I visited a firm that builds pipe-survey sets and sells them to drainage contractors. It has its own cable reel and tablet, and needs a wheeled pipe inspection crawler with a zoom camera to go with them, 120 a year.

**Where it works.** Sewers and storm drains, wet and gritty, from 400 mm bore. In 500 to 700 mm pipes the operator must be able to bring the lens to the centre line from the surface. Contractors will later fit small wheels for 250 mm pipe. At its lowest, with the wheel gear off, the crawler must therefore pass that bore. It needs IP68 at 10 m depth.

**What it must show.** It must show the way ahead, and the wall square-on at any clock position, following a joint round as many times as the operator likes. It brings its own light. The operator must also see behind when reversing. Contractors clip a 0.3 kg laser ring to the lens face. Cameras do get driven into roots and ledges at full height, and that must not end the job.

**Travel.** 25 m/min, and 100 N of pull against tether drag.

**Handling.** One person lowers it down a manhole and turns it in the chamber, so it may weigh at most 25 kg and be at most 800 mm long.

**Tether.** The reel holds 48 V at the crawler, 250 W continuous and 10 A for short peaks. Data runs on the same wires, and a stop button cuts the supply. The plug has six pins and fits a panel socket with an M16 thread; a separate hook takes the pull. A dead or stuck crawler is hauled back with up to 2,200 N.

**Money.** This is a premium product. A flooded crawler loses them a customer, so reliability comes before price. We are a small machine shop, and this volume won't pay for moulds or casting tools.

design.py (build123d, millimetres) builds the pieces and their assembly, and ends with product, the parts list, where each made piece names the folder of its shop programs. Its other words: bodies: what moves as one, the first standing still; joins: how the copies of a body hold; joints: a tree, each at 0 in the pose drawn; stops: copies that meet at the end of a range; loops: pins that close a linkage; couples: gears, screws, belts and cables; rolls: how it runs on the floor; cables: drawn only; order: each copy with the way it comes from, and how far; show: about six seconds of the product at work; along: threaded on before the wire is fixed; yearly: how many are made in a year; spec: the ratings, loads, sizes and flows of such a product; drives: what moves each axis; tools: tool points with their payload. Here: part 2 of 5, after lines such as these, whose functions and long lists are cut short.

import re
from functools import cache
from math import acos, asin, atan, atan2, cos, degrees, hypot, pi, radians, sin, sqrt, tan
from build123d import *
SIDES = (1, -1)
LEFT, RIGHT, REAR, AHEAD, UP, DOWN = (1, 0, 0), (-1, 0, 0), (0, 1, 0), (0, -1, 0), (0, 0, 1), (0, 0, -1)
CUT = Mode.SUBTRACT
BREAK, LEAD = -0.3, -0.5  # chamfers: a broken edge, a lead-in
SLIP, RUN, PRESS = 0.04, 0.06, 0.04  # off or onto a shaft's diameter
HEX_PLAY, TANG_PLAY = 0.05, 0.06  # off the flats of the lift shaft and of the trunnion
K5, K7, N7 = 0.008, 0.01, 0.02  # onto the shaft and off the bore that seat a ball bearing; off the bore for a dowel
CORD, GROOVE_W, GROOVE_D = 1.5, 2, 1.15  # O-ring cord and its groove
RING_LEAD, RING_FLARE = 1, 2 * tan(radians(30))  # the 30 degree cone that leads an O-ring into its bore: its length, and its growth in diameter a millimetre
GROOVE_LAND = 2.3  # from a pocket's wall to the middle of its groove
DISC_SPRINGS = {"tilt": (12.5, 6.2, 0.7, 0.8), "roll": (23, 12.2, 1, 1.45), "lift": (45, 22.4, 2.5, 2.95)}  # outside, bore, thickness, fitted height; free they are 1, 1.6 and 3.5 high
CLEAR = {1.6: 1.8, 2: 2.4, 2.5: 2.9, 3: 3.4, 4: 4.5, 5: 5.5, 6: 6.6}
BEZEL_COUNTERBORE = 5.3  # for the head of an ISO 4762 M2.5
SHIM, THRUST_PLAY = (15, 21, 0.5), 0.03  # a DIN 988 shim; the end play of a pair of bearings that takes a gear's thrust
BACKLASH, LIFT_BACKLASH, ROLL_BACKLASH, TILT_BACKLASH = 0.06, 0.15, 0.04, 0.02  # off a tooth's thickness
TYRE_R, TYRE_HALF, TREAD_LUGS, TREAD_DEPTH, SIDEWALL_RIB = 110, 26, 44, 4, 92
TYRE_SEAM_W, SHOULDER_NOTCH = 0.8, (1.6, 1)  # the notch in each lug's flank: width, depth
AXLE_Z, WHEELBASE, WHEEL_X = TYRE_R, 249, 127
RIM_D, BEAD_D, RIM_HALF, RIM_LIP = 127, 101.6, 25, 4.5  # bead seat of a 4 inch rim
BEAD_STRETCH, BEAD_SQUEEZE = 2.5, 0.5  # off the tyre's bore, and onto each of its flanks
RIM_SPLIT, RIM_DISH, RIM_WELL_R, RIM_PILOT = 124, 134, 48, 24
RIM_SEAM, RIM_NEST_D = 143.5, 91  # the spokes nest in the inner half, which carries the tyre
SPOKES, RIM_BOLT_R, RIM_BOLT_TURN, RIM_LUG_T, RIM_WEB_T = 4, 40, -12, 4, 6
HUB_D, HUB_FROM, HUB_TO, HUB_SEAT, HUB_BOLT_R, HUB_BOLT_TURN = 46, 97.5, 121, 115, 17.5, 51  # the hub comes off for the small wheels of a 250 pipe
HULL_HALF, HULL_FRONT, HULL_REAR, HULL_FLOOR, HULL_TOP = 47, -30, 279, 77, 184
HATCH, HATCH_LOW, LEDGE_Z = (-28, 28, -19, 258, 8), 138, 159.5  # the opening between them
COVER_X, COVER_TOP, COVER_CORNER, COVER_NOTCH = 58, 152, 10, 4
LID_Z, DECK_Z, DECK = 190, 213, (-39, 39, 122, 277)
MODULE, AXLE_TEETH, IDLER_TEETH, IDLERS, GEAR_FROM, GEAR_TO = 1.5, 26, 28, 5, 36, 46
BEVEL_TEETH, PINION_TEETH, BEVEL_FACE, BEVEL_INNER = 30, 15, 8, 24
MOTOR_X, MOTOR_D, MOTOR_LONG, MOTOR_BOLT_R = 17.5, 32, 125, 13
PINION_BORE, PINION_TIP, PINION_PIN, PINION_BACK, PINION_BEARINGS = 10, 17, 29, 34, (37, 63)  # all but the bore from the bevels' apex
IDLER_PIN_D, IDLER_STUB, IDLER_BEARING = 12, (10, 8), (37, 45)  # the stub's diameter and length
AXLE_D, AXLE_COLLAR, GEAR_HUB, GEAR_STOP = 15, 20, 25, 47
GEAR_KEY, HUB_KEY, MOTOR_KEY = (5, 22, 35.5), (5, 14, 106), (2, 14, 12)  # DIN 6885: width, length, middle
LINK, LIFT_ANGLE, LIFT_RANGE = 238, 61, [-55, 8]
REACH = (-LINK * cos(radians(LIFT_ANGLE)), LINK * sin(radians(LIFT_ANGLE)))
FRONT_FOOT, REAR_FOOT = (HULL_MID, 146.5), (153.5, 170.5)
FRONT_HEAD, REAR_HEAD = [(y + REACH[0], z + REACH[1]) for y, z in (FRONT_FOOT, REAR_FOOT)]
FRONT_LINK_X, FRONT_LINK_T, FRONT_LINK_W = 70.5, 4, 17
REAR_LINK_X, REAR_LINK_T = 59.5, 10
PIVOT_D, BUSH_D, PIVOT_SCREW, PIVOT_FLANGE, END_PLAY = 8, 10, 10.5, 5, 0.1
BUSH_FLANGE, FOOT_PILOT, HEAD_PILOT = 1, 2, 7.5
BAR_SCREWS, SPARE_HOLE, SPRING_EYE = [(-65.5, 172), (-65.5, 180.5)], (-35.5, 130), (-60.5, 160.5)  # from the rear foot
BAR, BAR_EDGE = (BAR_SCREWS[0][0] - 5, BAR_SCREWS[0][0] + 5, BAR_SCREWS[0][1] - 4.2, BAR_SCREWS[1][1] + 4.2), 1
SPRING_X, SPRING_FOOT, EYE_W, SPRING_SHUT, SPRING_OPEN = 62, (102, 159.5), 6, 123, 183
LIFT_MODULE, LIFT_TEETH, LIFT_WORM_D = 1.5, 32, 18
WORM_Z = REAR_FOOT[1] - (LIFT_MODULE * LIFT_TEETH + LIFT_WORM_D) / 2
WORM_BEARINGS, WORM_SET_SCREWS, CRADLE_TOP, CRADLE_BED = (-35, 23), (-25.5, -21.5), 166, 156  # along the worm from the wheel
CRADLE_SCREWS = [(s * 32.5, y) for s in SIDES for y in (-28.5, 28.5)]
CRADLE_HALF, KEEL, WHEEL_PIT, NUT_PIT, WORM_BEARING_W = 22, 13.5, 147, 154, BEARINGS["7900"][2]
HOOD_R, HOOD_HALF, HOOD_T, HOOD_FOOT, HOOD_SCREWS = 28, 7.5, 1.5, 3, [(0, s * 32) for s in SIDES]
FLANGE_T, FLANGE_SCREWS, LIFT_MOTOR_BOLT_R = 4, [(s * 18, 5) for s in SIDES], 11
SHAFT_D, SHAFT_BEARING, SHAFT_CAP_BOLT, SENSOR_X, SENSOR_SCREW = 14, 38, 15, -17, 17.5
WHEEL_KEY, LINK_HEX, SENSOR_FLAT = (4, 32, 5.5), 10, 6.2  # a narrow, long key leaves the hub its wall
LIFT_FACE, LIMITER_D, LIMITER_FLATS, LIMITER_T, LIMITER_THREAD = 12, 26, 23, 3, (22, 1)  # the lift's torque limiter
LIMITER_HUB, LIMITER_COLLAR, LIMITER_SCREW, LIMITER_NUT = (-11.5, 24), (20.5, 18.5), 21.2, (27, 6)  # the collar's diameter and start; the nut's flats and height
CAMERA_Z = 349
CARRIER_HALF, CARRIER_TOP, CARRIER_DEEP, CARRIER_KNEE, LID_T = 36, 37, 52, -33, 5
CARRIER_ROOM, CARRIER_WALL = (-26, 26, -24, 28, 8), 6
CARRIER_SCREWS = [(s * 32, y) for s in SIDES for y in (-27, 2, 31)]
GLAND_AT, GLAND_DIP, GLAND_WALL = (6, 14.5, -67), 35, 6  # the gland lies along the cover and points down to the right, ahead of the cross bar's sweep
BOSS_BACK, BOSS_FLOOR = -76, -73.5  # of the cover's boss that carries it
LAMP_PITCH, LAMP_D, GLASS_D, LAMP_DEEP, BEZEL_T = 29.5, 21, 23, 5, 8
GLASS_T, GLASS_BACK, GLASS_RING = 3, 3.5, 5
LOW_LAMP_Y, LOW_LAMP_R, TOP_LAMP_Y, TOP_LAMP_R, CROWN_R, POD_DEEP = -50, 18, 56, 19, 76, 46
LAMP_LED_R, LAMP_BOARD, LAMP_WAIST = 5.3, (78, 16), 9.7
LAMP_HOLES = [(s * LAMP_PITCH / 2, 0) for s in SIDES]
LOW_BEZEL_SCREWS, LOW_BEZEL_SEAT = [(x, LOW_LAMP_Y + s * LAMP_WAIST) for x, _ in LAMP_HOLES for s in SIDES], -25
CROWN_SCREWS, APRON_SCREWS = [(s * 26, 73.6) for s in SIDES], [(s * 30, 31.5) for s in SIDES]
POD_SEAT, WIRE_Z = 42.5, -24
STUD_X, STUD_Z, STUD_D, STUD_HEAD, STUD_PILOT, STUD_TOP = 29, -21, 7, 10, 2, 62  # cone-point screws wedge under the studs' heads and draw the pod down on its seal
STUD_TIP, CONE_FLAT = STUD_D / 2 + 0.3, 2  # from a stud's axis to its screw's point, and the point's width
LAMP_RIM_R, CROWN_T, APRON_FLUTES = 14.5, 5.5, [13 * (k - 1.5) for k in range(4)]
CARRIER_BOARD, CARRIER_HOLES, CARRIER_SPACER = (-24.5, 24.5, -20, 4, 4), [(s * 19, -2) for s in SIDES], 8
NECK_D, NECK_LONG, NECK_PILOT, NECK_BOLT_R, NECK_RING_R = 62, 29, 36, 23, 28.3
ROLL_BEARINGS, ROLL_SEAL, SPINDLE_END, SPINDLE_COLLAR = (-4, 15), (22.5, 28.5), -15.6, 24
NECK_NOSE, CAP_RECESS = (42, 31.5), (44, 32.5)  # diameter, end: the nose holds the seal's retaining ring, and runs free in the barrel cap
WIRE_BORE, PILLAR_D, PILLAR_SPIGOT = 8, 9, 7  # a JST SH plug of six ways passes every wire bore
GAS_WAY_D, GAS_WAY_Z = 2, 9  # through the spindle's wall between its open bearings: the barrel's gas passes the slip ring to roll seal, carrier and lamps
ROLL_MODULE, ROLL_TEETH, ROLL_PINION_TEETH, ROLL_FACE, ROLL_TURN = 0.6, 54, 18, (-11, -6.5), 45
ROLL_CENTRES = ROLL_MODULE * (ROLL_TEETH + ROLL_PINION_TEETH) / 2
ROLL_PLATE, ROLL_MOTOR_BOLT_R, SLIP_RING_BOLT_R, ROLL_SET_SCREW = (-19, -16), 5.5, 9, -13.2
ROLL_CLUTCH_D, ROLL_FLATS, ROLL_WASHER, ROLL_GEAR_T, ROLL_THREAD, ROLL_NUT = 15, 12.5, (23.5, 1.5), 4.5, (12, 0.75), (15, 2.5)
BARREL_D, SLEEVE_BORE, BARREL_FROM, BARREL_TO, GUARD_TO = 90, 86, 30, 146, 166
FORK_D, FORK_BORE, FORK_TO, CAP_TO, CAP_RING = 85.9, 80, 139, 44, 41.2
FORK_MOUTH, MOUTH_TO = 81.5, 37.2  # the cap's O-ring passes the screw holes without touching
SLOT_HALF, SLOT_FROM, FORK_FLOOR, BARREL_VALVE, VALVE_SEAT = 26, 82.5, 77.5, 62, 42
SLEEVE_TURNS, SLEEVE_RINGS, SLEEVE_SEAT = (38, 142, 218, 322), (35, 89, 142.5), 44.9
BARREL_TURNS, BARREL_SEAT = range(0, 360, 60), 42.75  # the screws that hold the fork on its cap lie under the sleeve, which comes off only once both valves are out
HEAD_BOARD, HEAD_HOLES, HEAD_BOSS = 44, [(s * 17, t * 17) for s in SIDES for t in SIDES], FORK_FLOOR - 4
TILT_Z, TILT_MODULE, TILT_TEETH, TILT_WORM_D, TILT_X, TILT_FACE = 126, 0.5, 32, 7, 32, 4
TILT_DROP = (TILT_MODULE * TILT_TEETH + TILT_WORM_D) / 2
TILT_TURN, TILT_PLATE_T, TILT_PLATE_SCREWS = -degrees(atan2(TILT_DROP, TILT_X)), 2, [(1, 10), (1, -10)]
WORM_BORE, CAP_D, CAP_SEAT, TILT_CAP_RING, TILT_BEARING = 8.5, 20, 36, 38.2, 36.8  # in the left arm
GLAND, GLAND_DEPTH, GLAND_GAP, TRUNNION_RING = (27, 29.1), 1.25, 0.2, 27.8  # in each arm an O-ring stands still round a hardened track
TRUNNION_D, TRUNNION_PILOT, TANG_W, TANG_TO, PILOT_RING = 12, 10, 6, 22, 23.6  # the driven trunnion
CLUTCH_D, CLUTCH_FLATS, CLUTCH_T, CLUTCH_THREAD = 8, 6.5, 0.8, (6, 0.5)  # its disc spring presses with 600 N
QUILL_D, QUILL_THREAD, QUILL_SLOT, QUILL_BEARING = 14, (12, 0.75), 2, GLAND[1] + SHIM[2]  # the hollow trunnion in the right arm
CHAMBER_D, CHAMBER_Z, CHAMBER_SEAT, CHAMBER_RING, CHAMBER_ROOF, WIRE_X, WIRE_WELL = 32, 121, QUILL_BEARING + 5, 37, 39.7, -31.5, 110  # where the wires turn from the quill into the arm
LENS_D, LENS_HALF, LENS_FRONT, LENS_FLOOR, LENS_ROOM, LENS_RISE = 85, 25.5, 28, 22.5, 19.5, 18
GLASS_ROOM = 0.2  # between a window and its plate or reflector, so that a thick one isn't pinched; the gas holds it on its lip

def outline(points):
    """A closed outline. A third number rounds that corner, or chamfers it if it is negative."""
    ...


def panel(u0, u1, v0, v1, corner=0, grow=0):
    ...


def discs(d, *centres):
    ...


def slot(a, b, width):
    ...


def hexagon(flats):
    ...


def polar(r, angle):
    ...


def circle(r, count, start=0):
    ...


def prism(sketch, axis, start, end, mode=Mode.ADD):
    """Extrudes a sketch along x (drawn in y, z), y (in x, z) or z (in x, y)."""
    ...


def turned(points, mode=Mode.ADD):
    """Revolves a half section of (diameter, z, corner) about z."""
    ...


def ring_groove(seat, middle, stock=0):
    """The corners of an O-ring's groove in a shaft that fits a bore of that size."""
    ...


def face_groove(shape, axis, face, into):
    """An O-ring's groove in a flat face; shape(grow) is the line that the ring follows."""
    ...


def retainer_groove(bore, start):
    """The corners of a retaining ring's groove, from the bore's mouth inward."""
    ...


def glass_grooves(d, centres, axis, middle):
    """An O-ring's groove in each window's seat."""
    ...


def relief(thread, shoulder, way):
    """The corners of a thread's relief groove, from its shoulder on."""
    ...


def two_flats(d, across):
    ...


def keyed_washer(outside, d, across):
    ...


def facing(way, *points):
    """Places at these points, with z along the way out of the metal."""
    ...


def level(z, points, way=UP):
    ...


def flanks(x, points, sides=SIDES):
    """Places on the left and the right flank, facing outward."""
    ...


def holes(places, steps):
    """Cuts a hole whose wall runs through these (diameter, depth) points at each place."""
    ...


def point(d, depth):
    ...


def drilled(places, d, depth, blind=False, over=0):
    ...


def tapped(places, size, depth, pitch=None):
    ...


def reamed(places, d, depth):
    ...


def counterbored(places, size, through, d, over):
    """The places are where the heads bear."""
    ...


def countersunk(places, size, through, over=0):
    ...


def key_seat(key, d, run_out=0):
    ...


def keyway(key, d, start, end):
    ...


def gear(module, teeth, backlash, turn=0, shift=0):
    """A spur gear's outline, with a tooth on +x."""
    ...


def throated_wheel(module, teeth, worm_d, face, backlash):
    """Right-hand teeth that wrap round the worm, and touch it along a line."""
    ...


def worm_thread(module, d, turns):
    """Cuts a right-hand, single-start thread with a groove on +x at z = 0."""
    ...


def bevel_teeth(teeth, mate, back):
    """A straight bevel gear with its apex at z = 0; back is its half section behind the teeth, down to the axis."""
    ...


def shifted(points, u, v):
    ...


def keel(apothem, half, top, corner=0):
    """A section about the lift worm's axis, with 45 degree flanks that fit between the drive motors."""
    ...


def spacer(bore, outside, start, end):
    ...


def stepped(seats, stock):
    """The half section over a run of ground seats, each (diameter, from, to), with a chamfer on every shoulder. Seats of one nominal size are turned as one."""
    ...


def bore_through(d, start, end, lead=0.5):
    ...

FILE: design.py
@cache
def make_idler_pin():
    head, (stub, long) = IDLER_BEARING[0], IDLER_STUB
    with BuildPart() as pin:
        turned([(0, head - 2), (16.5, head - 2, BREAK), (16.5, head), (IDLER_PIN_D + K5, head), (IDLER_PIN_D + K5, HULL_HALF, BREAK), (stub + PRESS, HULL_HALF),
                (stub + PRESS, HULL_HALF + long, LEAD), (0, HULL_HALF + long)])
    return pin.part


@cache
def make_axle_spacer():
    with BuildPart() as ring:
        add(spacer(AXLE_D, GEAR_HUB, BEVEL_INNER, GEAR_FROM))
        keyway(GEAR_KEY, AXLE_D, BEVEL_INNER, GEAR_FROM)
    return ring.part


@cache
def make_bevel_wheel():
    back = GEAR_FROM - MOTOR_X
    with BuildPart() as wheel:
        bevel_teeth(BEVEL_TEETH, PINION_TEETH, [(30, back), (0, back)])
        prism(discs(GEAR_HUB), "z", BEVEL_INNER - MOTOR_X, 12)
        drilled(level(back, [(0, 0)]), AXLE_D, back)
        keyway(GEAR_KEY, AXLE_D, 0, back)
    return wheel.part


@cache
def make_bevel_pinion():
    with BuildPart() as pinion:
        bevel_teeth(PINION_TEETH, BEVEL_TEETH, [(18, PINION_BACK), (0, PINION_BACK)])
        drilled(level(PINION_BACK, [(0, 0)]), PINION_BORE, PINION_BACK)
        drilled(facing(LEFT, (9, 0, PINION_PIN)), 3, 18)
    return pinion.part


# Wheels

HUB_SCREWS, RIM_BOLTS = circle(HUB_BOLT_R, 3, HUB_BOLT_TURN), circle(RIM_BOLT_R, SPOKES, RIM_BOLT_TURN)


@cache
def make_hub():
    with BuildPart() as hub:
        turned([(AXLE_D, HUB_FROM, LEAD), (HUB_D - SLIP, HUB_FROM, -2), (HUB_D - SLIP, HUB_TO, LEAD),
                (22, HUB_TO, BREAK), (22, HUB_SEAT), (AXLE_D, HUB_SEAT)])
        tapped(level(HUB_TO, HUB_SCREWS), 5, 13.5)
        keyway(HUB_KEY, AXLE_D, HUB_FROM, HUB_SEAT)
    return hub.part


@cache
def make_inner_rim():
    face, web = WHEEL_X - RIM_HALF, RIM_SPLIT - RIM_WEB_T
    with BuildPart() as rim:
        turned([(RIM_PILOT, RIM_SPLIT, LEAD), (RIM_PILOT, HUB_TO), (HUB_D, HUB_TO), (HUB_D, web, LEAD), (95, web, 1), (95, face, -2),
                (RIM_D, face, 2), (RIM_D, face + RIM_LIP, LEAD), (BEAD_D, face + RIM_LIP), (BEAD_D, RIM_SEAM - 0.2, LEAD),
                (2 * RIM_WELL_R, RIM_SEAM - 0.2, BREAK), (2 * RIM_WELL_R, RIM_SPLIT, 1)])
        drilled(level(RIM_SPLIT, HUB_SCREWS), CLEAR[5], RIM_SPLIT - HUB_TO)
        drilled(level(RIM_SPLIT, RIM_BOLTS), CLEAR[6], RIM_WEB_T)
    return rim.part


def rim_window():
    """The opening between two swept spokes, and the same less the bridge that carries a rim bolt."""
    tip, heel = polar(RIM_WELL_R, 46), polar(RIM_WELL_R, -47)
    with BuildSketch() as window:
        with BuildLine():
            ThreePointArc(tip, (32.5, 4), (20.5, -14.5))
            ThreePointArc((20.5, -14.5), (18.5, -22), (22.5, -28))
            Line((22.5, -28), heel)
            ThreePointArc(heel, (RIM_WELL_R, 0), tip)
        make_face()
        fillet([v for v in window.vertices() if hypot(v.X, v.Y) > RIM_WELL_R - 0.1], 3.1)
    with BuildSketch() as through:
        add(window.sketch)
        add(slot((0, 0), polar(60, RIM_BOLT_TURN), 12), mode=CUT)
        fillet([v for v in through.vertices() if abs(v.Y * cos(radians(RIM_BOLT_TURN)) - v.X * sin(radians(RIM_BOLT_TURN))) < 6.01], 3.1)
    return window.sketch, through.sketch


@cache
def rim_dish():
    face = WHEEL_X + RIM_HALF
    with BuildPart() as dish:
        turned([(18, RIM_SPLIT - 1.5), (RIM_PILOT - SLIP, RIM_SPLIT - 1.5, BREAK), (RIM_PILOT - SLIP, RIM_SPLIT), (RIM_NEST_D, RIM_SPLIT, LEAD),
                (RIM_NEST_D, RIM_SEAM), (BEAD_D, RIM_SEAM, LEAD), (BEAD_D, face - RIM_LIP),
                (RIM_D, face - RIM_LIP, LEAD), (RIM_D, face, 2), (104, face), (46, RIM_DISH), (18, RIM_DISH, LEAD)])
    return dish.part


@cache
def make_outer_rim():
    face, (window, through) = WHEEL_X + RIM_HALF, rim_window()
    with BuildPart() as rim:
        add(rim_dish())
        for k in range(SPOKES):
            prism(Rot(0, 0, 360 * k / SPOKES) * window, "z", RIM_SPLIT + RIM_LUG_T, face, CUT)
            prism(Rot(0, 0, 360 * k / SPOKES) * through, "z", RIM_SPLIT, RIM_SPLIT + RIM_LUG_T, CUT)
        counterbored(level(RIM_DISH - 5, HUB_SCREWS), 5, 5, 9, 5)
        drilled(level(RIM_SPLIT + RIM_LUG_T, RIM_BOLTS), CLEAR[6], RIM_LUG_T)
    return rim.part


def tyre_section(under=0):
    bead, flange, crown = RIM_HALF - RIM_LIP + BEAD_SQUEEZE, RIM_D / 2 + 0.5, TYRE_R - under
    half = [((BEAD_D - BEAD_STRETCH) / 2, bead), (flange, bead), (flange + 3, TYRE_HALF - 1.5, 5), (82, TYRE_HALF + 0.5, 60), (crown - 5.5, TYRE_HALF - 2.5 - under, 7)]
    return Plane.XZ * outline([*half, (crown + 0.8, 0, 32), *[(r, -z, *rest) for r, z, *rest in half[::-1]]])


@cache
def make_tyre():
    wave = [(-1, 2), (0.8, 8), (0.8, 12), (-1.2, 16), (-1.2, 30)]
    with BuildPart() as groove:
        prism(outline([(y + 1 + z / 25, z) for y, z in wave] + [(y - 1 - z / 25, z) for y, z in wave[::-1]]), "x", TYRE_R - 16, TYRE_R + 1)
        revolve(tyre_section(TREAD_DEPTH), Axis.Z, mode=CUT)
    with BuildPart() as notch:
        width, depth = SHOULDER_NOTCH
        prism(Rot(0, 0, 180 / TREAD_LUGS - 0.7) * panel(SIDEWALL_RIB + 2, TYRE_R - 7, -width / 2, width / 2), "z", 0, TYRE_HALF)
        revolve(tyre_section(depth), Axis.Z, mode=CUT)
    with BuildPart() as tyre:
        revolve(tyre_section(), Axis.Z)
        revolve(Plane.XZ * panel(SIDEWALL_RIB - 0.8, SIDEWALL_RIB + 0.8, -TYRE_HALF, TYRE_HALF, 0.5), Axis.Z)
        revolve(Plane.XZ * panel(TYRE_R - 1, TYRE_R, -TYRE_SEAM_W / 2, TYRE_SEAM_W / 2), Axis.Z)
        with Locations(*[Rot(0, 0, (k + 0.25) * 180 / TREAD_LUGS) * Rot(180 * (k % 2), 0, 0) for k in range(2 * TREAD_LUGS)]):
            add([tool.part.solids().sort_by(SortBy.VOLUME)[-1] for tool in (groove, notch)], mode=CUT)
    return tyre.part


# Lift

SHAFT_SHOULDER, SHAFT_END = SHAFT_BEARING - END_PLAY, REAR_LINK_X + REAR_LINK_T - 0.2
FLAT_RUN = (-SHAFT_BEARING - 5, SENSOR_X + 4)
SHAFT_SEATS = [(12 + K5, -REAR_LINK_X, -SHAFT_SHOULDER), (SHAFT_D - SLIP, -SHAFT_SHOULDER, SHAFT_SHOULDER), (12 + K5, SHAFT_SHOULDER, REAR_LINK_X)]


@cache
def make_lift_shaft(stock=0):
    tip = [(11.1, REAR_LINK_X), (11.1, SHAFT_END, LEAD), (0, SHAFT_END)]
    with BuildPart() as shaft:
        turned([*[(d, -z, *rest) for d, z, *rest in tip[::-1]], *[(d, z, BREAK if corner else 0) for d, z, corner in stepped(SHAFT_SEATS, stock)], *tip])
        for s in SIDES:
            prism(discs(SHAFT_D) - hexagon(LINK_HEX - HEX_PLAY), "z", s * REAR_LINK_X, s * SHAFT_END, CUT)
        tapped(level(SHAFT_END, [(0, 0)]) + level(-SHAFT_END, [(0, 0)], DOWN), 4, 10)
        key_seat(WHEEL_KEY, SHAFT_D)
        prism(slot(*[(0, z) for z in FLAT_RUN], 8), "x", SENSOR_FLAT, SHAFT_D, CUT)
    return shaft.part


SHAFT_CAP_RING, SHAFT_CAP_FLANGE, SHAFT_SEAL = 45, HULL_HALF + 4, (51, 56)


@cache
def make_shaft_cap():
    start, end, seat = SHAFT_BEARING + 5, REAR_LINK_X - 1, 21 - K7
    with BuildPart() as cap:
        turned([(15.6, start), (seat - SLIP, start, BREAK), *ring_groove(seat, SHAFT_CAP_RING), (seat - SLIP, HULL_HALF), (36, HULL_HALF, BREAK), (36, SHAFT_CAP_FLANGE, LEAD),
                (24, SHAFT_CAP_FLANGE), (24, end, LEAD), (20, end, BREAK), *retainer_groove(20, SHAFT_SEAL[1]), (20, SHAFT_SEAL[0]), (15.6, SHAFT_SEAL[0])])
        drilled(level(SHAFT_CAP_FLANGE, circle(SHAFT_CAP_BOLT, 2)), CLEAR[3], 4)
    return cap.part


LIMITER_FLAT_RUN = (LIFT_FACE / 2 - 0.5, LIFT_FACE / 2 + LIMITER_T - END_PLAY)


@cache
def make_limiter_hub(flats=True):
    """The lift's wheel turns on it between the flange and a keyed washer. The disc spring presses with 5.7 kN, and the wheel slips at 25 N m."""
    (start, end), (collar, thread_end), (_, shoulder), flange = LIMITER_HUB, LIMITER_COLLAR, LIMITER_FLAT_RUN, DISC_SPRINGS["lift"][0]
    with BuildPart() as hub:
        turned([(SHAFT_D, start, LEAD), (flange, start, LEAD), (flange, -LIFT_FACE / 2, BREAK), (LIMITER_D - SLIP, -LIFT_FACE / 2), (LIMITER_D - SLIP, shoulder),
                *relief(LIMITER_THREAD, shoulder, 1), (LIMITER_THREAD[0], thread_end, LEAD), (collar, thread_end), (collar, end, BREAK), (SHAFT_D, end, LEAD)])
        if flats:
            prism(discs(flange) - two_flats(flange, LIMITER_FLATS), "z", *LIMITER_FLAT_RUN, CUT)
        keyway(WHEEL_KEY, SHAFT_D, start, end)
        drilled(facing(REAR, (0, collar / 2, LIMITER_SCREW)), 3, collar / 2)  # M3
    return hub.part


def limiter_washer_outline():
    return keyed_washer(DISC_SPRINGS["lift"][0], LIMITER_D, LIMITER_FLATS)


@cache
def make_limiter_washer():
    with BuildPart() as washer:
        prism(limiter_washer_outline(), "z", 0, LIMITER_T)
    return washer.part


@cache
def make_lift_wheel():
    with BuildPart() as wheel:
        throated_wheel(LIFT_MODULE, LIFT_TEETH, LIFT_WORM_D, LIFT_FACE, LIFT_BACKLASH)
        bore_through(LIMITER_D, -LIFT_FACE / 2, LIFT_FACE / 2)
    return wheel.part


LIFT_THREAD = 12  # half its length
WORM_SEATS = [(10 + K5, z, z + WORM_BEARING_W) for z in WORM_BEARINGS]


@cache
def make_lift_worm(thread=True, stock=0):
    (seat, front, collar), (_, rear, end) = WORM_SEATS
    seat, crest = seat + stock, LIFT_WORM_D + 2 * LIFT_MODULE
    with BuildPart() as worm:
        turned([(0, front), (seat, front, BREAK), (seat, collar), (12.5, collar), (12.5, -LIFT_THREAD), (crest, -LIFT_THREAD), (crest, LIFT_THREAD),
                (12.5, LIFT_THREAD), (12.5, rear), (seat, rear), (seat, end, BREAK), (0, end)])
        if thread:
            worm_thread(LIFT_MODULE, LIFT_WORM_D, 4)
        reamed(level(front, [(0, 0)], DOWN), 6, 16)
        drilled(facing(LEFT, *[(6.25, 0, z) for z in WORM_SET_SCREWS]), 3, 6.25)  # M3
    return worm.part


@cache
def make_cradle():
    """Its origin lies on the floor under the lift shaft."""
    front, rear = WORM_BEARINGS[0], 35
    seat, shoulder = 22 - K7, WORM_BEARINGS[1] + WORM_BEARING_W + THRUST_PLAY - front
    with BuildPart() as cradle:
        prism(Pos(0, WORM_Z) * keel(KEEL, KEEL, 1), "y", front, rear)
        prism(panel(-CRADLE_HALF, CRADLE_HALF, front, rear), "z", WORM_Z, LEDGE_Z)
        prism(panel(-36.5, 36.5, front, rear, 3), "z", LEDGE_Z, CRADLE_TOP)
        prism(panel(-40, 40, -23.5, 23.5), "z", CRADLE_BED, CRADLE_TOP, CUT)
        prism(panel(-8.5, 8.5, -29, 29, 4.5) + panel(0, 19.5, -10, 10, 4.5), "z", NUT_PIT, CRADLE_TOP, CUT)
        prism(panel(-13, 13, -22.5, 22.5, 5), "z", WHEEL_PIT, CRADLE_TOP, CUT)
        prism(panel(-11.5, 11.5, front + 7, 22.5, 5), "z", WORM_Z - KEEL, CRADLE_TOP, CUT)
        holes(facing(AHEAD, (0, front, WORM_Z)), [(seat + 1, 0), (seat, 0.5), (seat, shoulder), (17, shoulder), (17, rear - front)])  # two 7900 bearings, face to face
        tapped(facing(AHEAD, *[(x, front, WORM_Z + z) for x, z in FLANGE_SCREWS]), 4, 9.2)
        drilled(level(CRADLE_TOP, CRADLE_SCREWS), CLEAR[4], CRADLE_TOP - LEDGE_Z)
        tapped(level(CRADLE_BED, shifted(circle(SENSOR_SCREW, 2, 90), SENSOR_X, 0)), 3, 6)
        tapped(level(CRADLE_TOP, HOOD_SCREWS), 2.5, 6)
    return cradle.part


@cache
def make_wheel_hood():
    """Keeps the wires off the lift's worm wheel."""
    arch = lambda r: slot((0, REAR_FOOT[1]), (0, WORM_Z), 2 * r) & panel(-40, 40, CRADLE_TOP, DECK_Z)
    half = HOOD_HALF + HOOD_T
    with BuildPart() as hood:
        prism(arch(HOOD_R + HOOD_T), "x", -half, half)
        prism(panel(-half, half, -35, 35, 3), "z", CRADLE_TOP, CRADLE_TOP + HOOD_FOOT)
        prism(arch(HOOD_R), "x", -HOOD_HALF, HOOD_HALF, CUT)
        prism(arch(DISC_SPRINGS["lift"][0] / 2 + 1), "x", -half, half, CUT)
        drilled(level(CRADLE_TOP + HOOD_FOOT, HOOD_SCREWS), CLEAR[2.5], HOOD_FOOT)
    return hood.part


def flange_outline():
    return keel(KEEL + 2, 22.5, 14, 5)


@cache
def make_motor_flange():
    with BuildPart() as flange:
        prism(flange_outline(), "z", 0, FLANGE_T)
        drilled(level(FLANGE_T, [(0, 0)]), 14, FLANGE_T)
        drilled(level(FLANGE_T, FLANGE_SCREWS), CLEAR[4], FLANGE_T)
        countersunk(level(FLANGE_T, circle(LIFT_MOTOR_BOLT_R, 4, 45)), 3, FLANGE_T)
    return flange.part


def front_link_outline():
    return slot((0, 0), (LINK, 0), FRONT_LINK_W)


@cache
def make_front_link():
    with BuildPart() as link:
        prism(front_link_outline(), "z", 0, FRONT_LINK_T)
        drilled(level(FRONT_LINK_T, [(0, 0), (LINK, 0)]), BUSH_D, FRONT_LINK_T)
    return link.part


def rear_link_outline():
    """Cranked, so that it folds over the gas spring."""
    over, under = [(REACH[0] + u, REACH[1] + v) for u, v in (polar(8.5, 62), polar(8.5, 236))]
    with BuildSketch() as link:
        add(outline([(11, 0), (11, 54.5, 20), (-0.5, 82, 20), (-62.5, 188.5, 10), over, under, (-71.5, 167.5, 5), (-66.5, 151, 6), (-50, 149, 1),
                     (-45.5, 121.5, 10), (-6, 58, 10), (-6, 20, 20), polar(11, 155)]))
        add(discs(22))
        add(discs(17, REACH))
    return link.sketch


EYE_SEAT = SPRING_X + EYE_W / 2 + END_PLAY


@cache
def make_rear_link_left(broached=True):
    face, (u, v) = REAR_LINK_X + REAR_LINK_T, SPRING_EYE
    with BuildPart() as link:
        prism(rear_link_outline(), "z", REAR_LINK_X, face)
        prism(outline([(u - 25, v + 7.6), (u + 8, v + 7.6, 7.5), (u + 8, v - 16), (u - 25, v - 16)]), "z", REAR_LINK_X, EYE_SEAT, CUT)
        drilled(level(face, [REACH]), BUSH_D, REAR_LINK_T)
        prism(hexagon(LINK_HEX) if broached else discs(LINK_HEX - 0.2), "z", REAR_LINK_X, face, CUT)
        drilled(level(face, BAR_SCREWS), CLEAR[3], REAR_LINK_T)
        drilled(level(face, [SPRING_EYE]), CLEAR[4], REAR_LINK_T)
        drilled(level(face, [SPARE_HOLE]), 4, REAR_LINK_T)  # M4, a spare for a cable clip, filled by its screw
    return link.part


@cache
def make_rear_link_right(broached=True):
    with BuildPart() as link:
        add(make_rear_link_left(broached))
        mirror(about=Plane.XY, mode=Mode.REPLACE)
    return link.part


@cache
def make_cross_bar():
    with BuildPart() as bar:
        prism(panel(*BAR, -BAR_EDGE), "z", -REAR_LINK_X, REAR_LINK_X)
        tapped(level(REAR_LINK_X, BAR_SCREWS) + level(-REAR_LINK_X, BAR_SCREWS, DOWN), 3, 7)
    return bar.part

def pivot(reach, link_t, screws, pilot):
    """A flanged standoff whose journal carries a link's bush."""
    shoulder, end = reach - BUSH_FLANGE - END_PLAY, reach + link_t + END_PLAY
    with BuildPart() as post:
        turned([(0, -pilot), (PIVOT_D - SLIP, -pilot, BREAK), (PIVOT_D - SLIP, 0), (10, 0), (10, shoulder), (PIVOT_D - RUN, shoulder), (PIVOT_D - RUN, end, BREAK), (0, end)])
        prism(slot(screws[0], screws[1] if screws[1:] else (-1, 0), 11), "z", 0, PIVOT_FLANGE)
        drilled(level(PIVOT_FLANGE, screws), CLEAR[4], PIVOT_FLANGE)
        tapped(level(end, [(0, 0)]), 5, 8.5)
    return post.part


@cache
def make_foot_pivot():
    return pivot(FRONT_LINK_X - COVER_X, FRONT_LINK_T, circle(PIVOT_SCREW, 2), FOOT_PILOT)


@cache
def make_front_standoff():
    return pivot(FRONT_LINK_X - CARRIER_HALF, FRONT_LINK_T, circle(PIVOT_SCREW, 2), HEAD_PILOT)


@cache
def make_rear_standoff():
    return pivot(REAR_LINK_X - CARRIER_HALF, REAR_LINK_T, circle(PIVOT_SCREW, 1), HEAD_PILOT)


@cache
def make_spring_post():
    shoulder = SPRING_X - EYE_W / 2 - END_PLAY
    with BuildPart() as post:
        turned([(4.2, HULL_HALF), (12, HULL_HALF, BREAK), (12, shoulder, LEAD), (PIVOT_D - RUN, shoulder), (PIVOT_D - RUN, EYE_SEAT, BREAK), (4.2, EYE_SEAT)])
    return post.part


@cache
def make_spring_pin():
    shoulder = SPRING_X - EYE_W / 2 - END_PLAY
    with BuildPart() as pin:
        turned([(4, shoulder - 2), (11, shoulder - 2, LEAD), (11, shoulder), (PIVOT_D - RUN, shoulder), (PIVOT_D - RUN, EYE_SEAT, BREAK), (4, EYE_SEAT)])  # M4 through
    return pin.part


# Carrier and lamps

def lamp_line(height, radius):
    return slot((-LAMP_PITCH, height), (LAMP_PITCH, height), 2 * radius)


def lamp_ring(height):
    return lambda grow: lamp_line(height, GLASS_D / 2 + 1.8 + grow)


def room_line(grow):
    return panel(*CARRIER_ROOM, GROOVE_LAND + grow)


def clusters(height):
    return [(k * LAMP_PITCH, height) for k in (-1, 0, 1)]


def lamp_pocket(height):
    """The reflectors' rims stand on its edge, and back the glasses."""
    prism(lamp_line(height, LAMP_WAIST) + discs(LAMP_D + 0.2, *clusters(height)), "z", -LAMP_DEEP, 0, CUT)
    face_groove(lamp_ring(height), "z", 0, -1)
    tapped(level(-LAMP_DEEP, shifted(LAMP_HOLES, 0, height)), 2, 5.2)
    drilled(level(-LAMP_DEEP, [(0, height)]), 8, -LAMP_DEEP - WIRE_Z + 3, blind=True)


def on_carrier(head):
    """A link's upper pivot, as (y, z) of the carrier."""
    return head[1] - CAMERA_Z, -head[0]


NECK_SCREWS = circle(NECK_BOLT_R, 3, 90)
STANDOFF_SCREWS = shifted(circle(PIVOT_SCREW, 2), *on_carrier(FRONT_HEAD)) + shifted([(-PIVOT_SCREW, 0)], *on_carrier(REAR_HEAD))
CARRIER_LOW = LOW_LAMP_Y - LOW_LAMP_R
CARRIER_GLAND = facing((*polar(-1, GLAND_DIP), 0), GLAND_AT)


@cache
def make_carrier():
    with BuildSketch() as front:
        add(panel(-CARRIER_HALF, CARRIER_HALF, LOW_LAMP_Y, CARRIER_TOP, -1))
        add(lamp_line(LOW_LAMP_Y, LOW_LAMP_R))
        fillet([v for v in front.vertices() if abs(abs(v.X) - CARRIER_HALF) < 0.01 and v.Y < 0], 6)
    with BuildPart() as carrier:
        prism(front.sketch, "z", -CARRIER_DEEP, 0)
        for s in SIDES:
            prism(panel(*sorted((s * CARRIER_HALF, s * 60)), -80, 0), "z", -CARRIER_DEEP, -16, CUT)
        prism(outline([(CARRIER_KNEE, -CARRIER_DEEP), (CARRIER_LOW, -30), (CARRIER_LOW, -CARRIER_DEEP)]), "x", -CARRIER_HALF, CARRIER_HALF, CUT)
        prism(panel(*CARRIER_ROOM), "z", -CARRIER_DEEP, -CARRIER_WALL, CUT)
        holes(level(0, [(0, 0)]), [(NECK_PILOT + 1, 0), (NECK_PILOT, 0.5), (NECK_PILOT, CARRIER_WALL)])
        face_groove(lambda grow: discs(2 * (NECK_RING_R + grow)), "z", 0, -1)
        drilled(level(0, NECK_SCREWS[:1]), CLEAR[4], CARRIER_WALL)
        drilled(level(0, NECK_SCREWS[1:]), PILLAR_SPIGOT, CARRIER_WALL)
        lamp_pocket(LOW_LAMP_Y)
        prism(discs(GLASS_D, *shifted(LAMP_HOLES, 0, LOW_LAMP_Y)), "z", -LAMP_DEEP, 0, CUT)  # room for the bezel's screws
        counterbored(level(LOW_BEZEL_SEAT, LOW_BEZEL_SCREWS, DOWN), 3, -LOW_BEZEL_SEAT, 8, 30)
        tapped(level(0, APRON_SCREWS), 3, 6)
        tapped(level(-CARRIER_DEEP, CARRIER_SCREWS, DOWN), 3, 6)
        tapped(flanks(CARRIER_HALF, STANDOFF_SCREWS), 4, 6.2)
        drilled(flanks(CARRIER_HALF, [on_carrier(FRONT_HEAD), on_carrier(REAR_HEAD)]), PIVOT_D, HEAD_PILOT + 0.5)
        drilled(facing(REAR, *[(s * STUD_X, CARRIER_TOP, STUD_Z) for s in SIDES]), STUD_D, STUD_PILOT)
        tapped(facing(REAR, *[(s * STUD_X, CARRIER_TOP - STUD_PILOT, STUD_Z) for s in SIDES]), 4, 9.2)
        holes(facing(REAR, (0, CARRIER_TOP, WIRE_Z)), [(9.5, 0), (9.5, GROOVE_D), (5, GROOVE_D), (5, CARRIER_TOP - CARRIER_ROOM[3])])
        holes(facing(AHEAD, (0, CARRIER_LOW, WIRE_Z)), [(8, 0), (8, 10), (6.8, 10), (6.8, CARRIER_ROOM[2] - CARRIER_LOW)])  # M8, plugged
    return carrier.part


def by_gland(depth, x=None, y=None):
    """The point at this x or y that lies so deep behind the gland's seat."""
    (u, v), slope = shifted([polar(depth, GLAND_DIP)], *GLAND_AT[:2])[0], tan(radians(GLAND_DIP))
    return (u - (y - v) * slope, y) if x is None else (x, v - (x - u) / slope)


@cache
def make_carrier_cover():
    back, (_, side, _, top, corner) = -CARRIER_DEEP - LID_T, CARRIER_ROOM
    boss = outline([(side + 2, -4.5, 5), (side + 2, top + 2.5, corner + 2), (*by_gland(0, y=top + 2.5), 4), (*by_gland(0, x=12.5), 6.5), (12.5, -4.5, 5)])
    wire_way = outline([(side, -2, 3.2), (side, top, corner), (*by_gland(GLAND_WALL, y=top), 3.2), by_gland(GLAND_WALL, x=15), (15, -2, 3.2)])
    with BuildPart() as cover:
        prism(panel(-CARRIER_HALF, CARRIER_HALF, CARRIER_KNEE, CARRIER_TOP, -1), "z", back, -CARRIER_DEEP)
        prism(boss, "z", BOSS_BACK, back)
        chamfer(cover.faces().sort_by(Axis.Z)[0].edges(), 1)
        prism(wire_way, "z", BOSS_FLOOR, -CARRIER_DEEP, CUT)
        face_groove(room_line, "z", -CARRIER_DEEP, -1)
        drilled(level(-CARRIER_DEEP, [polar(ROLL_CENTRES, ROLL_TURN)]), 17, 2.5)
        countersunk(level(back, CARRIER_SCREWS, DOWN), 3, LID_T)
        drilled(CARRIER_GLAND, 12, GLAND_WALL + 0.5)  # M12 x 1.5
    return cover.part


def pod_outline():
    """A round-ended bar with a crowned top."""
    lean = degrees(acos(LAMP_PITCH / (CROWN_R - TOP_LAMP_R)))
    centre = TOP_LAMP_Y - (CROWN_R - TOP_LAMP_R) * sin(radians(lean))
    x, y = polar(CROWN_R, lean)
    with BuildSketch() as pod:
        with BuildLine():
            ThreePointArc((x, centre + y), (0, centre + CROWN_R), (-x, centre + y))
            for s in SIDES:
                ThreePointArc((s * x, centre + y), (s * (LAMP_PITCH + TOP_LAMP_R), TOP_LAMP_Y), (s * LAMP_PITCH, TOP_LAMP_Y - TOP_LAMP_R))
            Line((-LAMP_PITCH, TOP_LAMP_Y - TOP_LAMP_R), (LAMP_PITCH, TOP_LAMP_Y - TOP_LAMP_R))
        make_face()
    return pod.sketch


POD_ROUND = 10


@cache
def make_lamp_pod():
    with BuildPart() as pod:
        prism(pod_outline(), "z", -POD_DEEP, 0)
        fillet(pod.faces().sort_by(Axis.Z)[0].edges(), POD_ROUND)
        lamp_pocket(TOP_LAMP_Y)
        tapped(level(0, CROWN_SCREWS), 2.5, 6)
        drilled(facing(AHEAD, (0, CARRIER_TOP, WIRE_Z)), 5, TOP_LAMP_R)
        holes(facing(AHEAD, *[(s * STUD_X, CARRIER_TOP, STUD_Z) for s in SIDES]), [(STUD_HEAD, 0), *point(STUD_HEAD, STUD_TOP + 4.5 - CARRIER_TOP)])
        holes(flanks(POD_SEAT, [(TOP_LAMP_Y, STUD_Z)]), [(13, -8), (13, 0), (8, 0), (8, POD_SEAT - STUD_X)])  # M8
    return pod.part


@cache
def make_pod_stud():
    foot, cone = CARRIER_TOP - STUD_PILOT, lambda d: (d, TOP_LAMP_Y + (CONE_FLAT + d) / 2 - STUD_TIP)
    with BuildPart() as stud:
        turned([(4.2, foot), (STUD_D - SLIP, foot, BREAK), cone(STUD_D - SLIP), cone(STUD_HEAD - 0.1), (STUD_HEAD - 0.1, STUD_TOP, -1), (4.2, STUD_TOP)])
    return stud.part


def lamp_windows(height, grooved):
    lip = GLASS_BACK + GLASS_ROOM + GLASS_T
    holes(level(0, clusters(height), DOWN), [(GLASS_D, 0), (GLASS_D, lip), (LAMP_D, lip), (LAMP_D, BEZEL_T - 0.8), (LAMP_D + 1.6, BEZEL_T)])
    if grooved:
        glass_grooves(GLASS_D, clusters(height), "z", GLASS_RING)


APRON_T, FLUTE_FLOOR, FLUTE_W, FLUTE_RUN = 4, 3, 3, (24, 35)


@cache
def make_upper_bezel(grooved=True):
    with BuildSketch() as apron:
        add(panel(-35, 35, 27, TOP_LAMP_Y, 3))
        add(discs(NECK_D + 2), mode=CUT)
        add(pod_outline())
        fillet([v for v in apron.vertices() if abs(abs(v.X) - 35) < 0.01 and v.Y > 35], 2.6)
    with BuildPart() as bezel:
        prism(pod_outline(), "z", 0, CROWN_T)
        chamfer(bezel.faces().sort_by(Axis.Z)[-1].edges(), 1)
        prism(lamp_line(TOP_LAMP_Y, LAMP_RIM_R), "z", CROWN_T, BEZEL_T)
        chamfer(bezel.faces().sort_by(Axis.Z)[-1].edges(), 1)
        prism(apron.sketch, "z", 0, APRON_T)
        for x in APRON_FLUTES:
            prism(slot(*[(x, y) for y in FLUTE_RUN], FLUTE_W), "z", FLUTE_FLOOR, APRON_T, CUT)
        lamp_windows(TOP_LAMP_Y, grooved)
        counterbored(level(3, CROWN_SCREWS), 2.5, 3, BEZEL_COUNTERBORE, 5)
        drilled(level(APRON_T, APRON_SCREWS), CLEAR[3], APRON_T)
    return bezel.part


@cache
def make_lower_bezel(grooved=True):
    with BuildPart() as bezel:
        prism(lamp_line(LOW_LAMP_Y, LOW_LAMP_R), "z", 0, BEZEL_T)
        chamfer(bezel.faces().sort_by(Axis.Z)[-1].edges(), 3)
        lamp_windows(LOW_LAMP_Y, grooved)
        tapped(level(0, LOW_BEZEL_SCREWS, DOWN), 3, 4.9)
    return bezel.part


# Camera roll

@cache
def make_neck():
    (rear, front), seat = ROLL_BEARINGS, 32 - K7
    with BuildPart() as neck:
        turned([(seat, rear - 1, LEAD), (NECK_PILOT - SLIP, rear - 1, LEAD), (NECK_PILOT - SLIP, 0), (NECK_D, 0, BREAK), (NECK_D, NECK_LONG, -1),
                (NECK_NOSE[0], NECK_LONG), (*NECK_NOSE, BREAK), (35, NECK_NOSE[1], LEAD), *retainer_groove(35, ROLL_SEAL[1]),
                (35, ROLL_SEAL[0]), (seat, ROLL_SEAL[0], BREAK), (seat, front), (27, front), (27, rear + 7), (seat, rear + 7)])  # two 6804 bearings
        tapped(level(0, NECK_SCREWS, DOWN), 4, 10.5)
    return neck.part


ROLL_WASHERS = [ROLL_BEARINGS[0] - END_PLAY - ROLL_WASHER[1] - k * (ROLL_GEAR_T + ROLL_WASHER[1]) for k in (0, 1)]
ROLL_GEAR_FACE, ROLL_JOURNAL = (ROLL_WASHERS[0] - ROLL_GEAR_T, ROLL_WASHERS[0]), (ROLL_WASHERS[1] + END_PLAY, ROLL_BEARINGS[0] - END_PLAY)
SPINDLE_SEATS = [(20 + K5, ROLL_JOURNAL[1], ROLL_BEARINGS[1] + 7), (SPINDLE_COLLAR - SLIP, ROLL_BEARINGS[1] + 7, CAP_RECESS[1]), (SPINDLE_COLLAR + PRESS, CAP_RECESS[1], CAP_TO)]


@cache
def make_spindle(stock=0, flats=True, gas_way=True):
    (*seats, (collar, _, _)), (shoulder, _) = stepped(SPINDLE_SEATS, stock), ROLL_JOURNAL
    with BuildPart() as spindle:
        turned([(WIRE_BORE, SPINDLE_END, BREAK), (ROLL_THREAD[0], SPINDLE_END, BREAK), *relief(ROLL_THREAD, shoulder, -1)[::-1], *[(ROLL_CLUTCH_D - SLIP, z) for z in ROLL_JOURNAL],
                *seats, (collar, CAP_TO), (28, CAP_TO), (28, CAP_TO + 2, BREAK), (WIRE_BORE, CAP_TO + 2, LEAD)])
        if flats:
            prism(discs(SPINDLE_COLLAR) - two_flats(SPINDLE_COLLAR, ROLL_FLATS), "z", *ROLL_JOURNAL, CUT)
        if gas_way:
            drilled(facing(LEFT, (SPINDLE_COLLAR / 2, 0, GAS_WAY_Z)), GAS_WAY_D, SPINDLE_COLLAR / 2)
    return spindle.part


def roll_washer_outline():
    return keyed_washer(ROLL_WASHER[0], ROLL_CLUTCH_D, ROLL_FLATS)


@cache
def make_roll_washer():
    with BuildPart() as washer:
        prism(roll_washer_outline(), "z", 0, ROLL_WASHER[1])
    return washer.part


@cache
def make_roll_gear():
    """It drives the spindle by friction between two keyed washers, pressed with 480 N, and slips at 1.2 N m when the barrel snags."""
    with BuildPart() as wheel:
        prism(gear(ROLL_MODULE, ROLL_TEETH, ROLL_BACKLASH), "z", *ROLL_GEAR_FACE)
        bore_through(ROLL_CLUTCH_D, *ROLL_GEAR_FACE, 0.3)
    return wheel.part


@cache
def make_roll_pinion():
    back = ROLL_PLATE[1] + 0.5
    with BuildPart() as pinion:
        prism(gear(ROLL_MODULE, ROLL_PINION_TEETH, ROLL_BACKLASH), "z", *ROLL_FACE)
        prism(discs(8.5), "z", back, ROLL_FACE[0])
        bore_through(3, back, ROLL_FACE[1], 0.3)
        drilled(facing(LEFT, (4.25, 0, ROLL_SET_SCREW)), 2.5, 4.25)  # M2.5
    return pinion.part


ROLL_MOTOR_AT = polar(ROLL_CENTRES, ROLL_TURN)
ROLL_MOTOR_SCREWS = shifted(circle(ROLL_MOTOR_BOLT_R, 2, ROLL_TURN + 90), *ROLL_MOTOR_AT)
SLIP_RING_SCREWS = circle(SLIP_RING_BOLT_R, 2, ROLL_TURN + 90)


@cache
def make_roll_plate():
    back, face = ROLL_PLATE
    with BuildPart() as plate:
        prism(outline([(-25.5, -17, 4), (25.5, -17, 4), (25.5, 27.6, 8), (-5.5, 27.6, 3), (-5.5, 14, 5), (-25.5, 2, 5)]), "z", back, face)
        prism(discs(PILLAR_D, *NECK_SCREWS), "z", face, -CARRIER_WALL)
        prism(discs(PILLAR_SPIGOT - SLIP, *NECK_SCREWS[1:]), "z", -CARRIER_WALL, -CARRIER_WALL / 2)
        chamfer(plate.edges().group_by(Axis.Z)[-1], 0.4)
        drilled(level(0, NECK_SCREWS), CLEAR[4], -back)
        drilled(level(face, [(0, 0)]), WIRE_BORE, face - back)
        drilled(level(face, CARRIER_HOLES), 3, face - back)  # M3
        drilled(level(face, [ROLL_MOTOR_AT]), 5, face - back)
        countersunk(level(face, ROLL_MOTOR_SCREWS), 2, face - back)
        drilled(level(face, SLIP_RING_SCREWS), 2.5, face - back)  # M2.5
    return plate.part


# Camera barrel

def round_barrel(r, z, turns=SLEEVE_TURNS):
    """Places round the barrel, facing outward."""
    return [facing((*polar(1, a), 0), (*polar(r, a), z))[0] for a in turns]


@cache
def make_barrel_cap():
    with BuildPart() as cap:
        turned([(SPINDLE_COLLAR, CAP_RECESS[1], BREAK), CAP_RECESS, (CAP_RECESS[0], BARREL_FROM, BREAK), (FORK_MOUTH - SLIP, BARREL_FROM, BREAK), (FORK_MOUTH - SLIP, MOUTH_TO, LEAD),
                (FORK_BORE - SLIP, MOUTH_TO), *ring_groove(FORK_BORE, CAP_RING), (FORK_BORE - SLIP, CAP_TO, -0.8), (SPINDLE_COLLAR, CAP_TO, LEAD)])
        tapped(round_barrel(FORK_MOUTH / 2, SLEEVE_RINGS[0]), 2, 6.7)
        tapped(round_barrel(FORK_MOUTH / 2, SLEEVE_RINGS[0], BARREL_TURNS), 3, 9)
    return cap.part


TILT_MOTOR_AT = Location((TILT_X, -TILT_DROP, FORK_FLOOR - TILT_PLATE_T), (0, 0, TILT_TURN))
WORM_AT = (TILT_X, -TILT_DROP)


def under_sleeve(d):
    """How far out the rim of a cap on the tilt axis lies, when the sleeve holds it in."""
    return sqrt(SLEEVE_BORE ** 2 - d ** 2) / 2 - 0.03


def led_in(d, mouth, length=RING_LEAD):
    return [(d + RING_FLARE * length, mouth), (d, mouth - length)]


def arm_bore(side, z, steps):
    """A stepped hole from the left or the right; steps are (diameter, distance from the centre plane)."""
    holes(flanks(0, [(0, z)], [side]), [(d, -x) for d, x in steps])


def cap_seat(d, seat):
    mouth = round(under_sleeve(d) - 0.5, 1)
    return [(d + 1.5, BARREL_D / 2), (d + 1.5, mouth), *led_in(d, mouth), (d, seat)]


def gland(track):
    bore = track + 2 * GLAND_DEPTH
    return [*led_in(bore, GLAND[1], 0.6), (bore, GLAND[0]), (track + GLAND_GAP, GLAND[0]), (track + GLAND_GAP, SLOT_HALF)]


@cache
def make_fork():
    seat = 21 - K7
    with BuildPart() as fork:
        turned([(0, CAP_TO), (FORK_BORE, CAP_TO), (FORK_BORE, MOUTH_TO + 2), (FORK_MOUTH, MOUTH_TO), (FORK_MOUTH, BARREL_FROM, LEAD), (FORK_D, BARREL_FROM),
                (FORK_D, FORK_TO, LEAD), (0, FORK_TO)])
        with BuildSketch() as room:
            Circle(FORK_BORE / 2 - 0.3)
            Rectangle(FORK_BORE, 64, mode=Mode.INTERSECT)
            fillet(room.vertices().filter_by(lambda v: abs(v.Y) > 1), 7)
        prism(room.sketch, "z", CAP_TO, FORK_FLOOR, CUT)
        prism(discs(7, *HEAD_HOLES), "z", HEAD_BOSS, FORK_FLOOR)
        tapped(level(HEAD_BOSS, HEAD_HOLES, DOWN), 3, 5.3)
        prism(panel(-SLOT_HALF, SLOT_HALF, -50, 50), "z", SLOT_FROM, FORK_TO, CUT)
        for s in SIDES:
            prism(outline([(s * 34.5, SLOT_FROM), (s * 44, SLOT_FROM - 9.5), (s * 44, SLOT_FROM)]), "x", -SLOT_HALF, SLOT_HALF, CUT)
        arm_bore(1, TILT_Z, [*cap_seat(CAP_D, CAP_SEAT), (18.4, CAP_SEAT), (18.4, GLAND[1]), *gland(TRUNNION_D)])
        arm_bore(-1, CHAMBER_Z, cap_seat(CHAMBER_D, CHAMBER_SEAT))
        arm_bore(-1, TILT_Z, [*led_in(seat, CHAMBER_SEAT, 0.5), (seat, GLAND[1]), *gland(QUILL_D)])  # a 6801 bearing
        arm_bore(-1, WIRE_WELL, [(WIRE_BORE + 1, CHAMBER_SEAT), (WIRE_BORE + 1, -WIRE_X - WIRE_BORE / 2 - 0.2)])
        drilled(level(FORK_FLOOR, [(WIRE_X, 0)], DOWN), WIRE_BORE, WIRE_WELL - FORK_FLOOR)
        drilled(level(FORK_TO, [WORM_AT]), WORM_BORE, FORK_TO - FORK_FLOOR)
        tapped([TILT_MOTOR_AT * at for at in level(TILT_PLATE_T, TILT_PLATE_SCREWS, DOWN)], 2, 4.7)
        drilled(round_barrel(FORK_D / 2, SLEEVE_RINGS[0]), CLEAR[2], 3.2)
        countersunk(round_barrel(BARREL_SEAT, SLEEVE_RINGS[0], BARREL_TURNS), 3, 3, over=0.3)
        tapped(round_barrel(FORK_D / 2, SLEEVE_RINGS[1]), 2, 4.8)
        holes(facing(REAR, (0, VALVE_SEAT, BARREL_VALVE)) + facing(AHEAD, (0, -VALVE_SEAT, BARREL_VALVE)), [(20, -2), (20, 0), (8, 0), (8, 10)])  # M8 x 1
    return fork.part


@cache
def make_sleeve():
    with BuildPart() as sleeve:
        turned([(SLEEVE_BORE, BARREL_FROM, BREAK), (BARREL_D, BARREL_FROM, -0.8), (BARREL_D, BARREL_TO), (SLEEVE_BORE, BARREL_TO)])
        prism(panel(-SLOT_HALF, SLOT_HALF, SLOT_FROM - 8.5, BARREL_TO + 10, 3.2), "y", -50, 50, CUT)
        drilled(facing(REAR, (0, BARREL_D / 2, BARREL_VALVE)) + facing(AHEAD, (0, -BARREL_D / 2, BARREL_VALVE)), 18, 5)
        countersunk([at for z in SLEEVE_RINGS for at in round_barrel(SLEEVE_SEAT, z)], 2, 2.2, over=0.2)
    return sleeve.part


@cache
def make_cheek_guard():
    with BuildPart() as guard:
        turned([(0, FORK_TO), (FORK_D, FORK_TO), (FORK_D, BARREL_TO), (BARREL_D, BARREL_TO), (BARREL_D, GUARD_TO, -4), (0, GUARD_TO)])
        prism(panel(SLOT_HALF, 50, -35, 35), "z", FORK_TO, GUARD_TO, Mode.INTERSECT)
        tapped(round_barrel(FORK_D / 2, SLEEVE_RINGS[2])[::3], 2, 4.8)
    return guard.part


# Camera tilt

WHEEL_BACK, TANG_RUN = TILT_X - TILT_FACE / 2, [s * (TRUNNION_PILOT - 0.4 - TANG_W) / 2 for s in SIDES]
TRUNNION_THREAD = (TILT_X + CLUTCH_T - END_PLAY, TILT_BEARING)
TRUNNION_SEATS = [(TRUNNION_PILOT - SLIP, LENS_ROOM + 0.2, LENS_HALF), (TRUNNION_D - SLIP, LENS_HALF, GLAND[1] + END_PLAY),
                  (CLUTCH_D - SLIP, WHEEL_BACK, TRUNNION_THREAD[0]), (4 - K7, TILT_BEARING, TILT_BEARING + 4)]
QUILL_SEATS = [(QUILL_D - SLIP, LENS_HALF, QUILL_BEARING), (12 + K5, QUILL_BEARING, CHAMBER_SEAT)]


def tang(under=0):
    return slot(*[(x, 0) for x in TANG_RUN], TANG_W - under)


@cache
def make_trunnion(stock=0, flats=True):
    (pilot, start, _), (track, _, flange), (hub, _, shoulder), (journal, _, end) = [(d + stock, *ends) for d, *ends in TRUNNION_SEATS]
    with BuildPart() as trunnion:
        turned([(0, start), (pilot, start, LEAD - stock / 2), *ring_groove(TRUNNION_PILOT, PILOT_RING, stock), (pilot, LENS_HALF),
                (track, LENS_HALF, -0.1 - stock / 2), (track, flange), (15, flange), (15, WHEEL_BACK), (hub, WHEEL_BACK), (hub, shoulder),
                *relief(CLUTCH_THREAD, shoulder, 1), (CLUTCH_THREAD[0], TILT_BEARING, BREAK), (journal, TILT_BEARING), (journal, end, BREAK - stock / 2), (0, end)])
        if flats:
            prism(discs(TRUNNION_D) - tang(TANG_PLAY), "z", start, TANG_TO, CUT)
            prism(discs(TRUNNION_D) - two_flats(TRUNNION_D, CLUTCH_FLATS), "z", TILT_X - END_PLAY, shoulder, CUT)
        tapped(level(start, [(0, 0)], DOWN), 4, 8)
    return trunnion.part


@cache
def make_quill(stock=0):
    (track, _, shoulder), (journal, _, end) = QUILL_SEATS
    with BuildPart() as quill:
        turned([(WIRE_BORE, LENS_ROOM, LEAD), (QUILL_THREAD[0], LENS_ROOM, LEAD), *relief(QUILL_THREAD, LENS_HALF, -1)[::-1], (track - 0.7, LENS_HALF),
                (track + stock, LENS_HALF + (0.7 + stock) / RING_FLARE), (track + stock, shoulder), (journal + stock, shoulder), (journal + stock, end, BREAK - stock / 2), (WIRE_BORE, end, LEAD)])
        prism(slot((0, -QUILL_D), (0, QUILL_D), QUILL_SLOT), "z", end - QUILL_SLOT / 2, end, CUT)  # for the driver
    return quill.part


@cache
def make_trunnion_cap():
    top, seat, floor = under_sleeve(CAP_D), 9 - K7, TILT_BEARING + 4
    with BuildPart() as cap:
        turned([(13, CAP_SEAT), (CAP_D - SLIP, CAP_SEAT, BREAK), *ring_groove(CAP_D, TILT_CAP_RING), (CAP_D - SLIP, top),
                (0, top), (0, floor + 0.2), (7, floor + 0.2), (7, floor), (seat, floor), (seat, TILT_BEARING + 0.2, BREAK), (13, TILT_BEARING + 0.2)])  # a 684 bearing
        tapped(level(top, [(6.7, 0)]), 2, 2.5)  # to pull it out by
    return cap.part
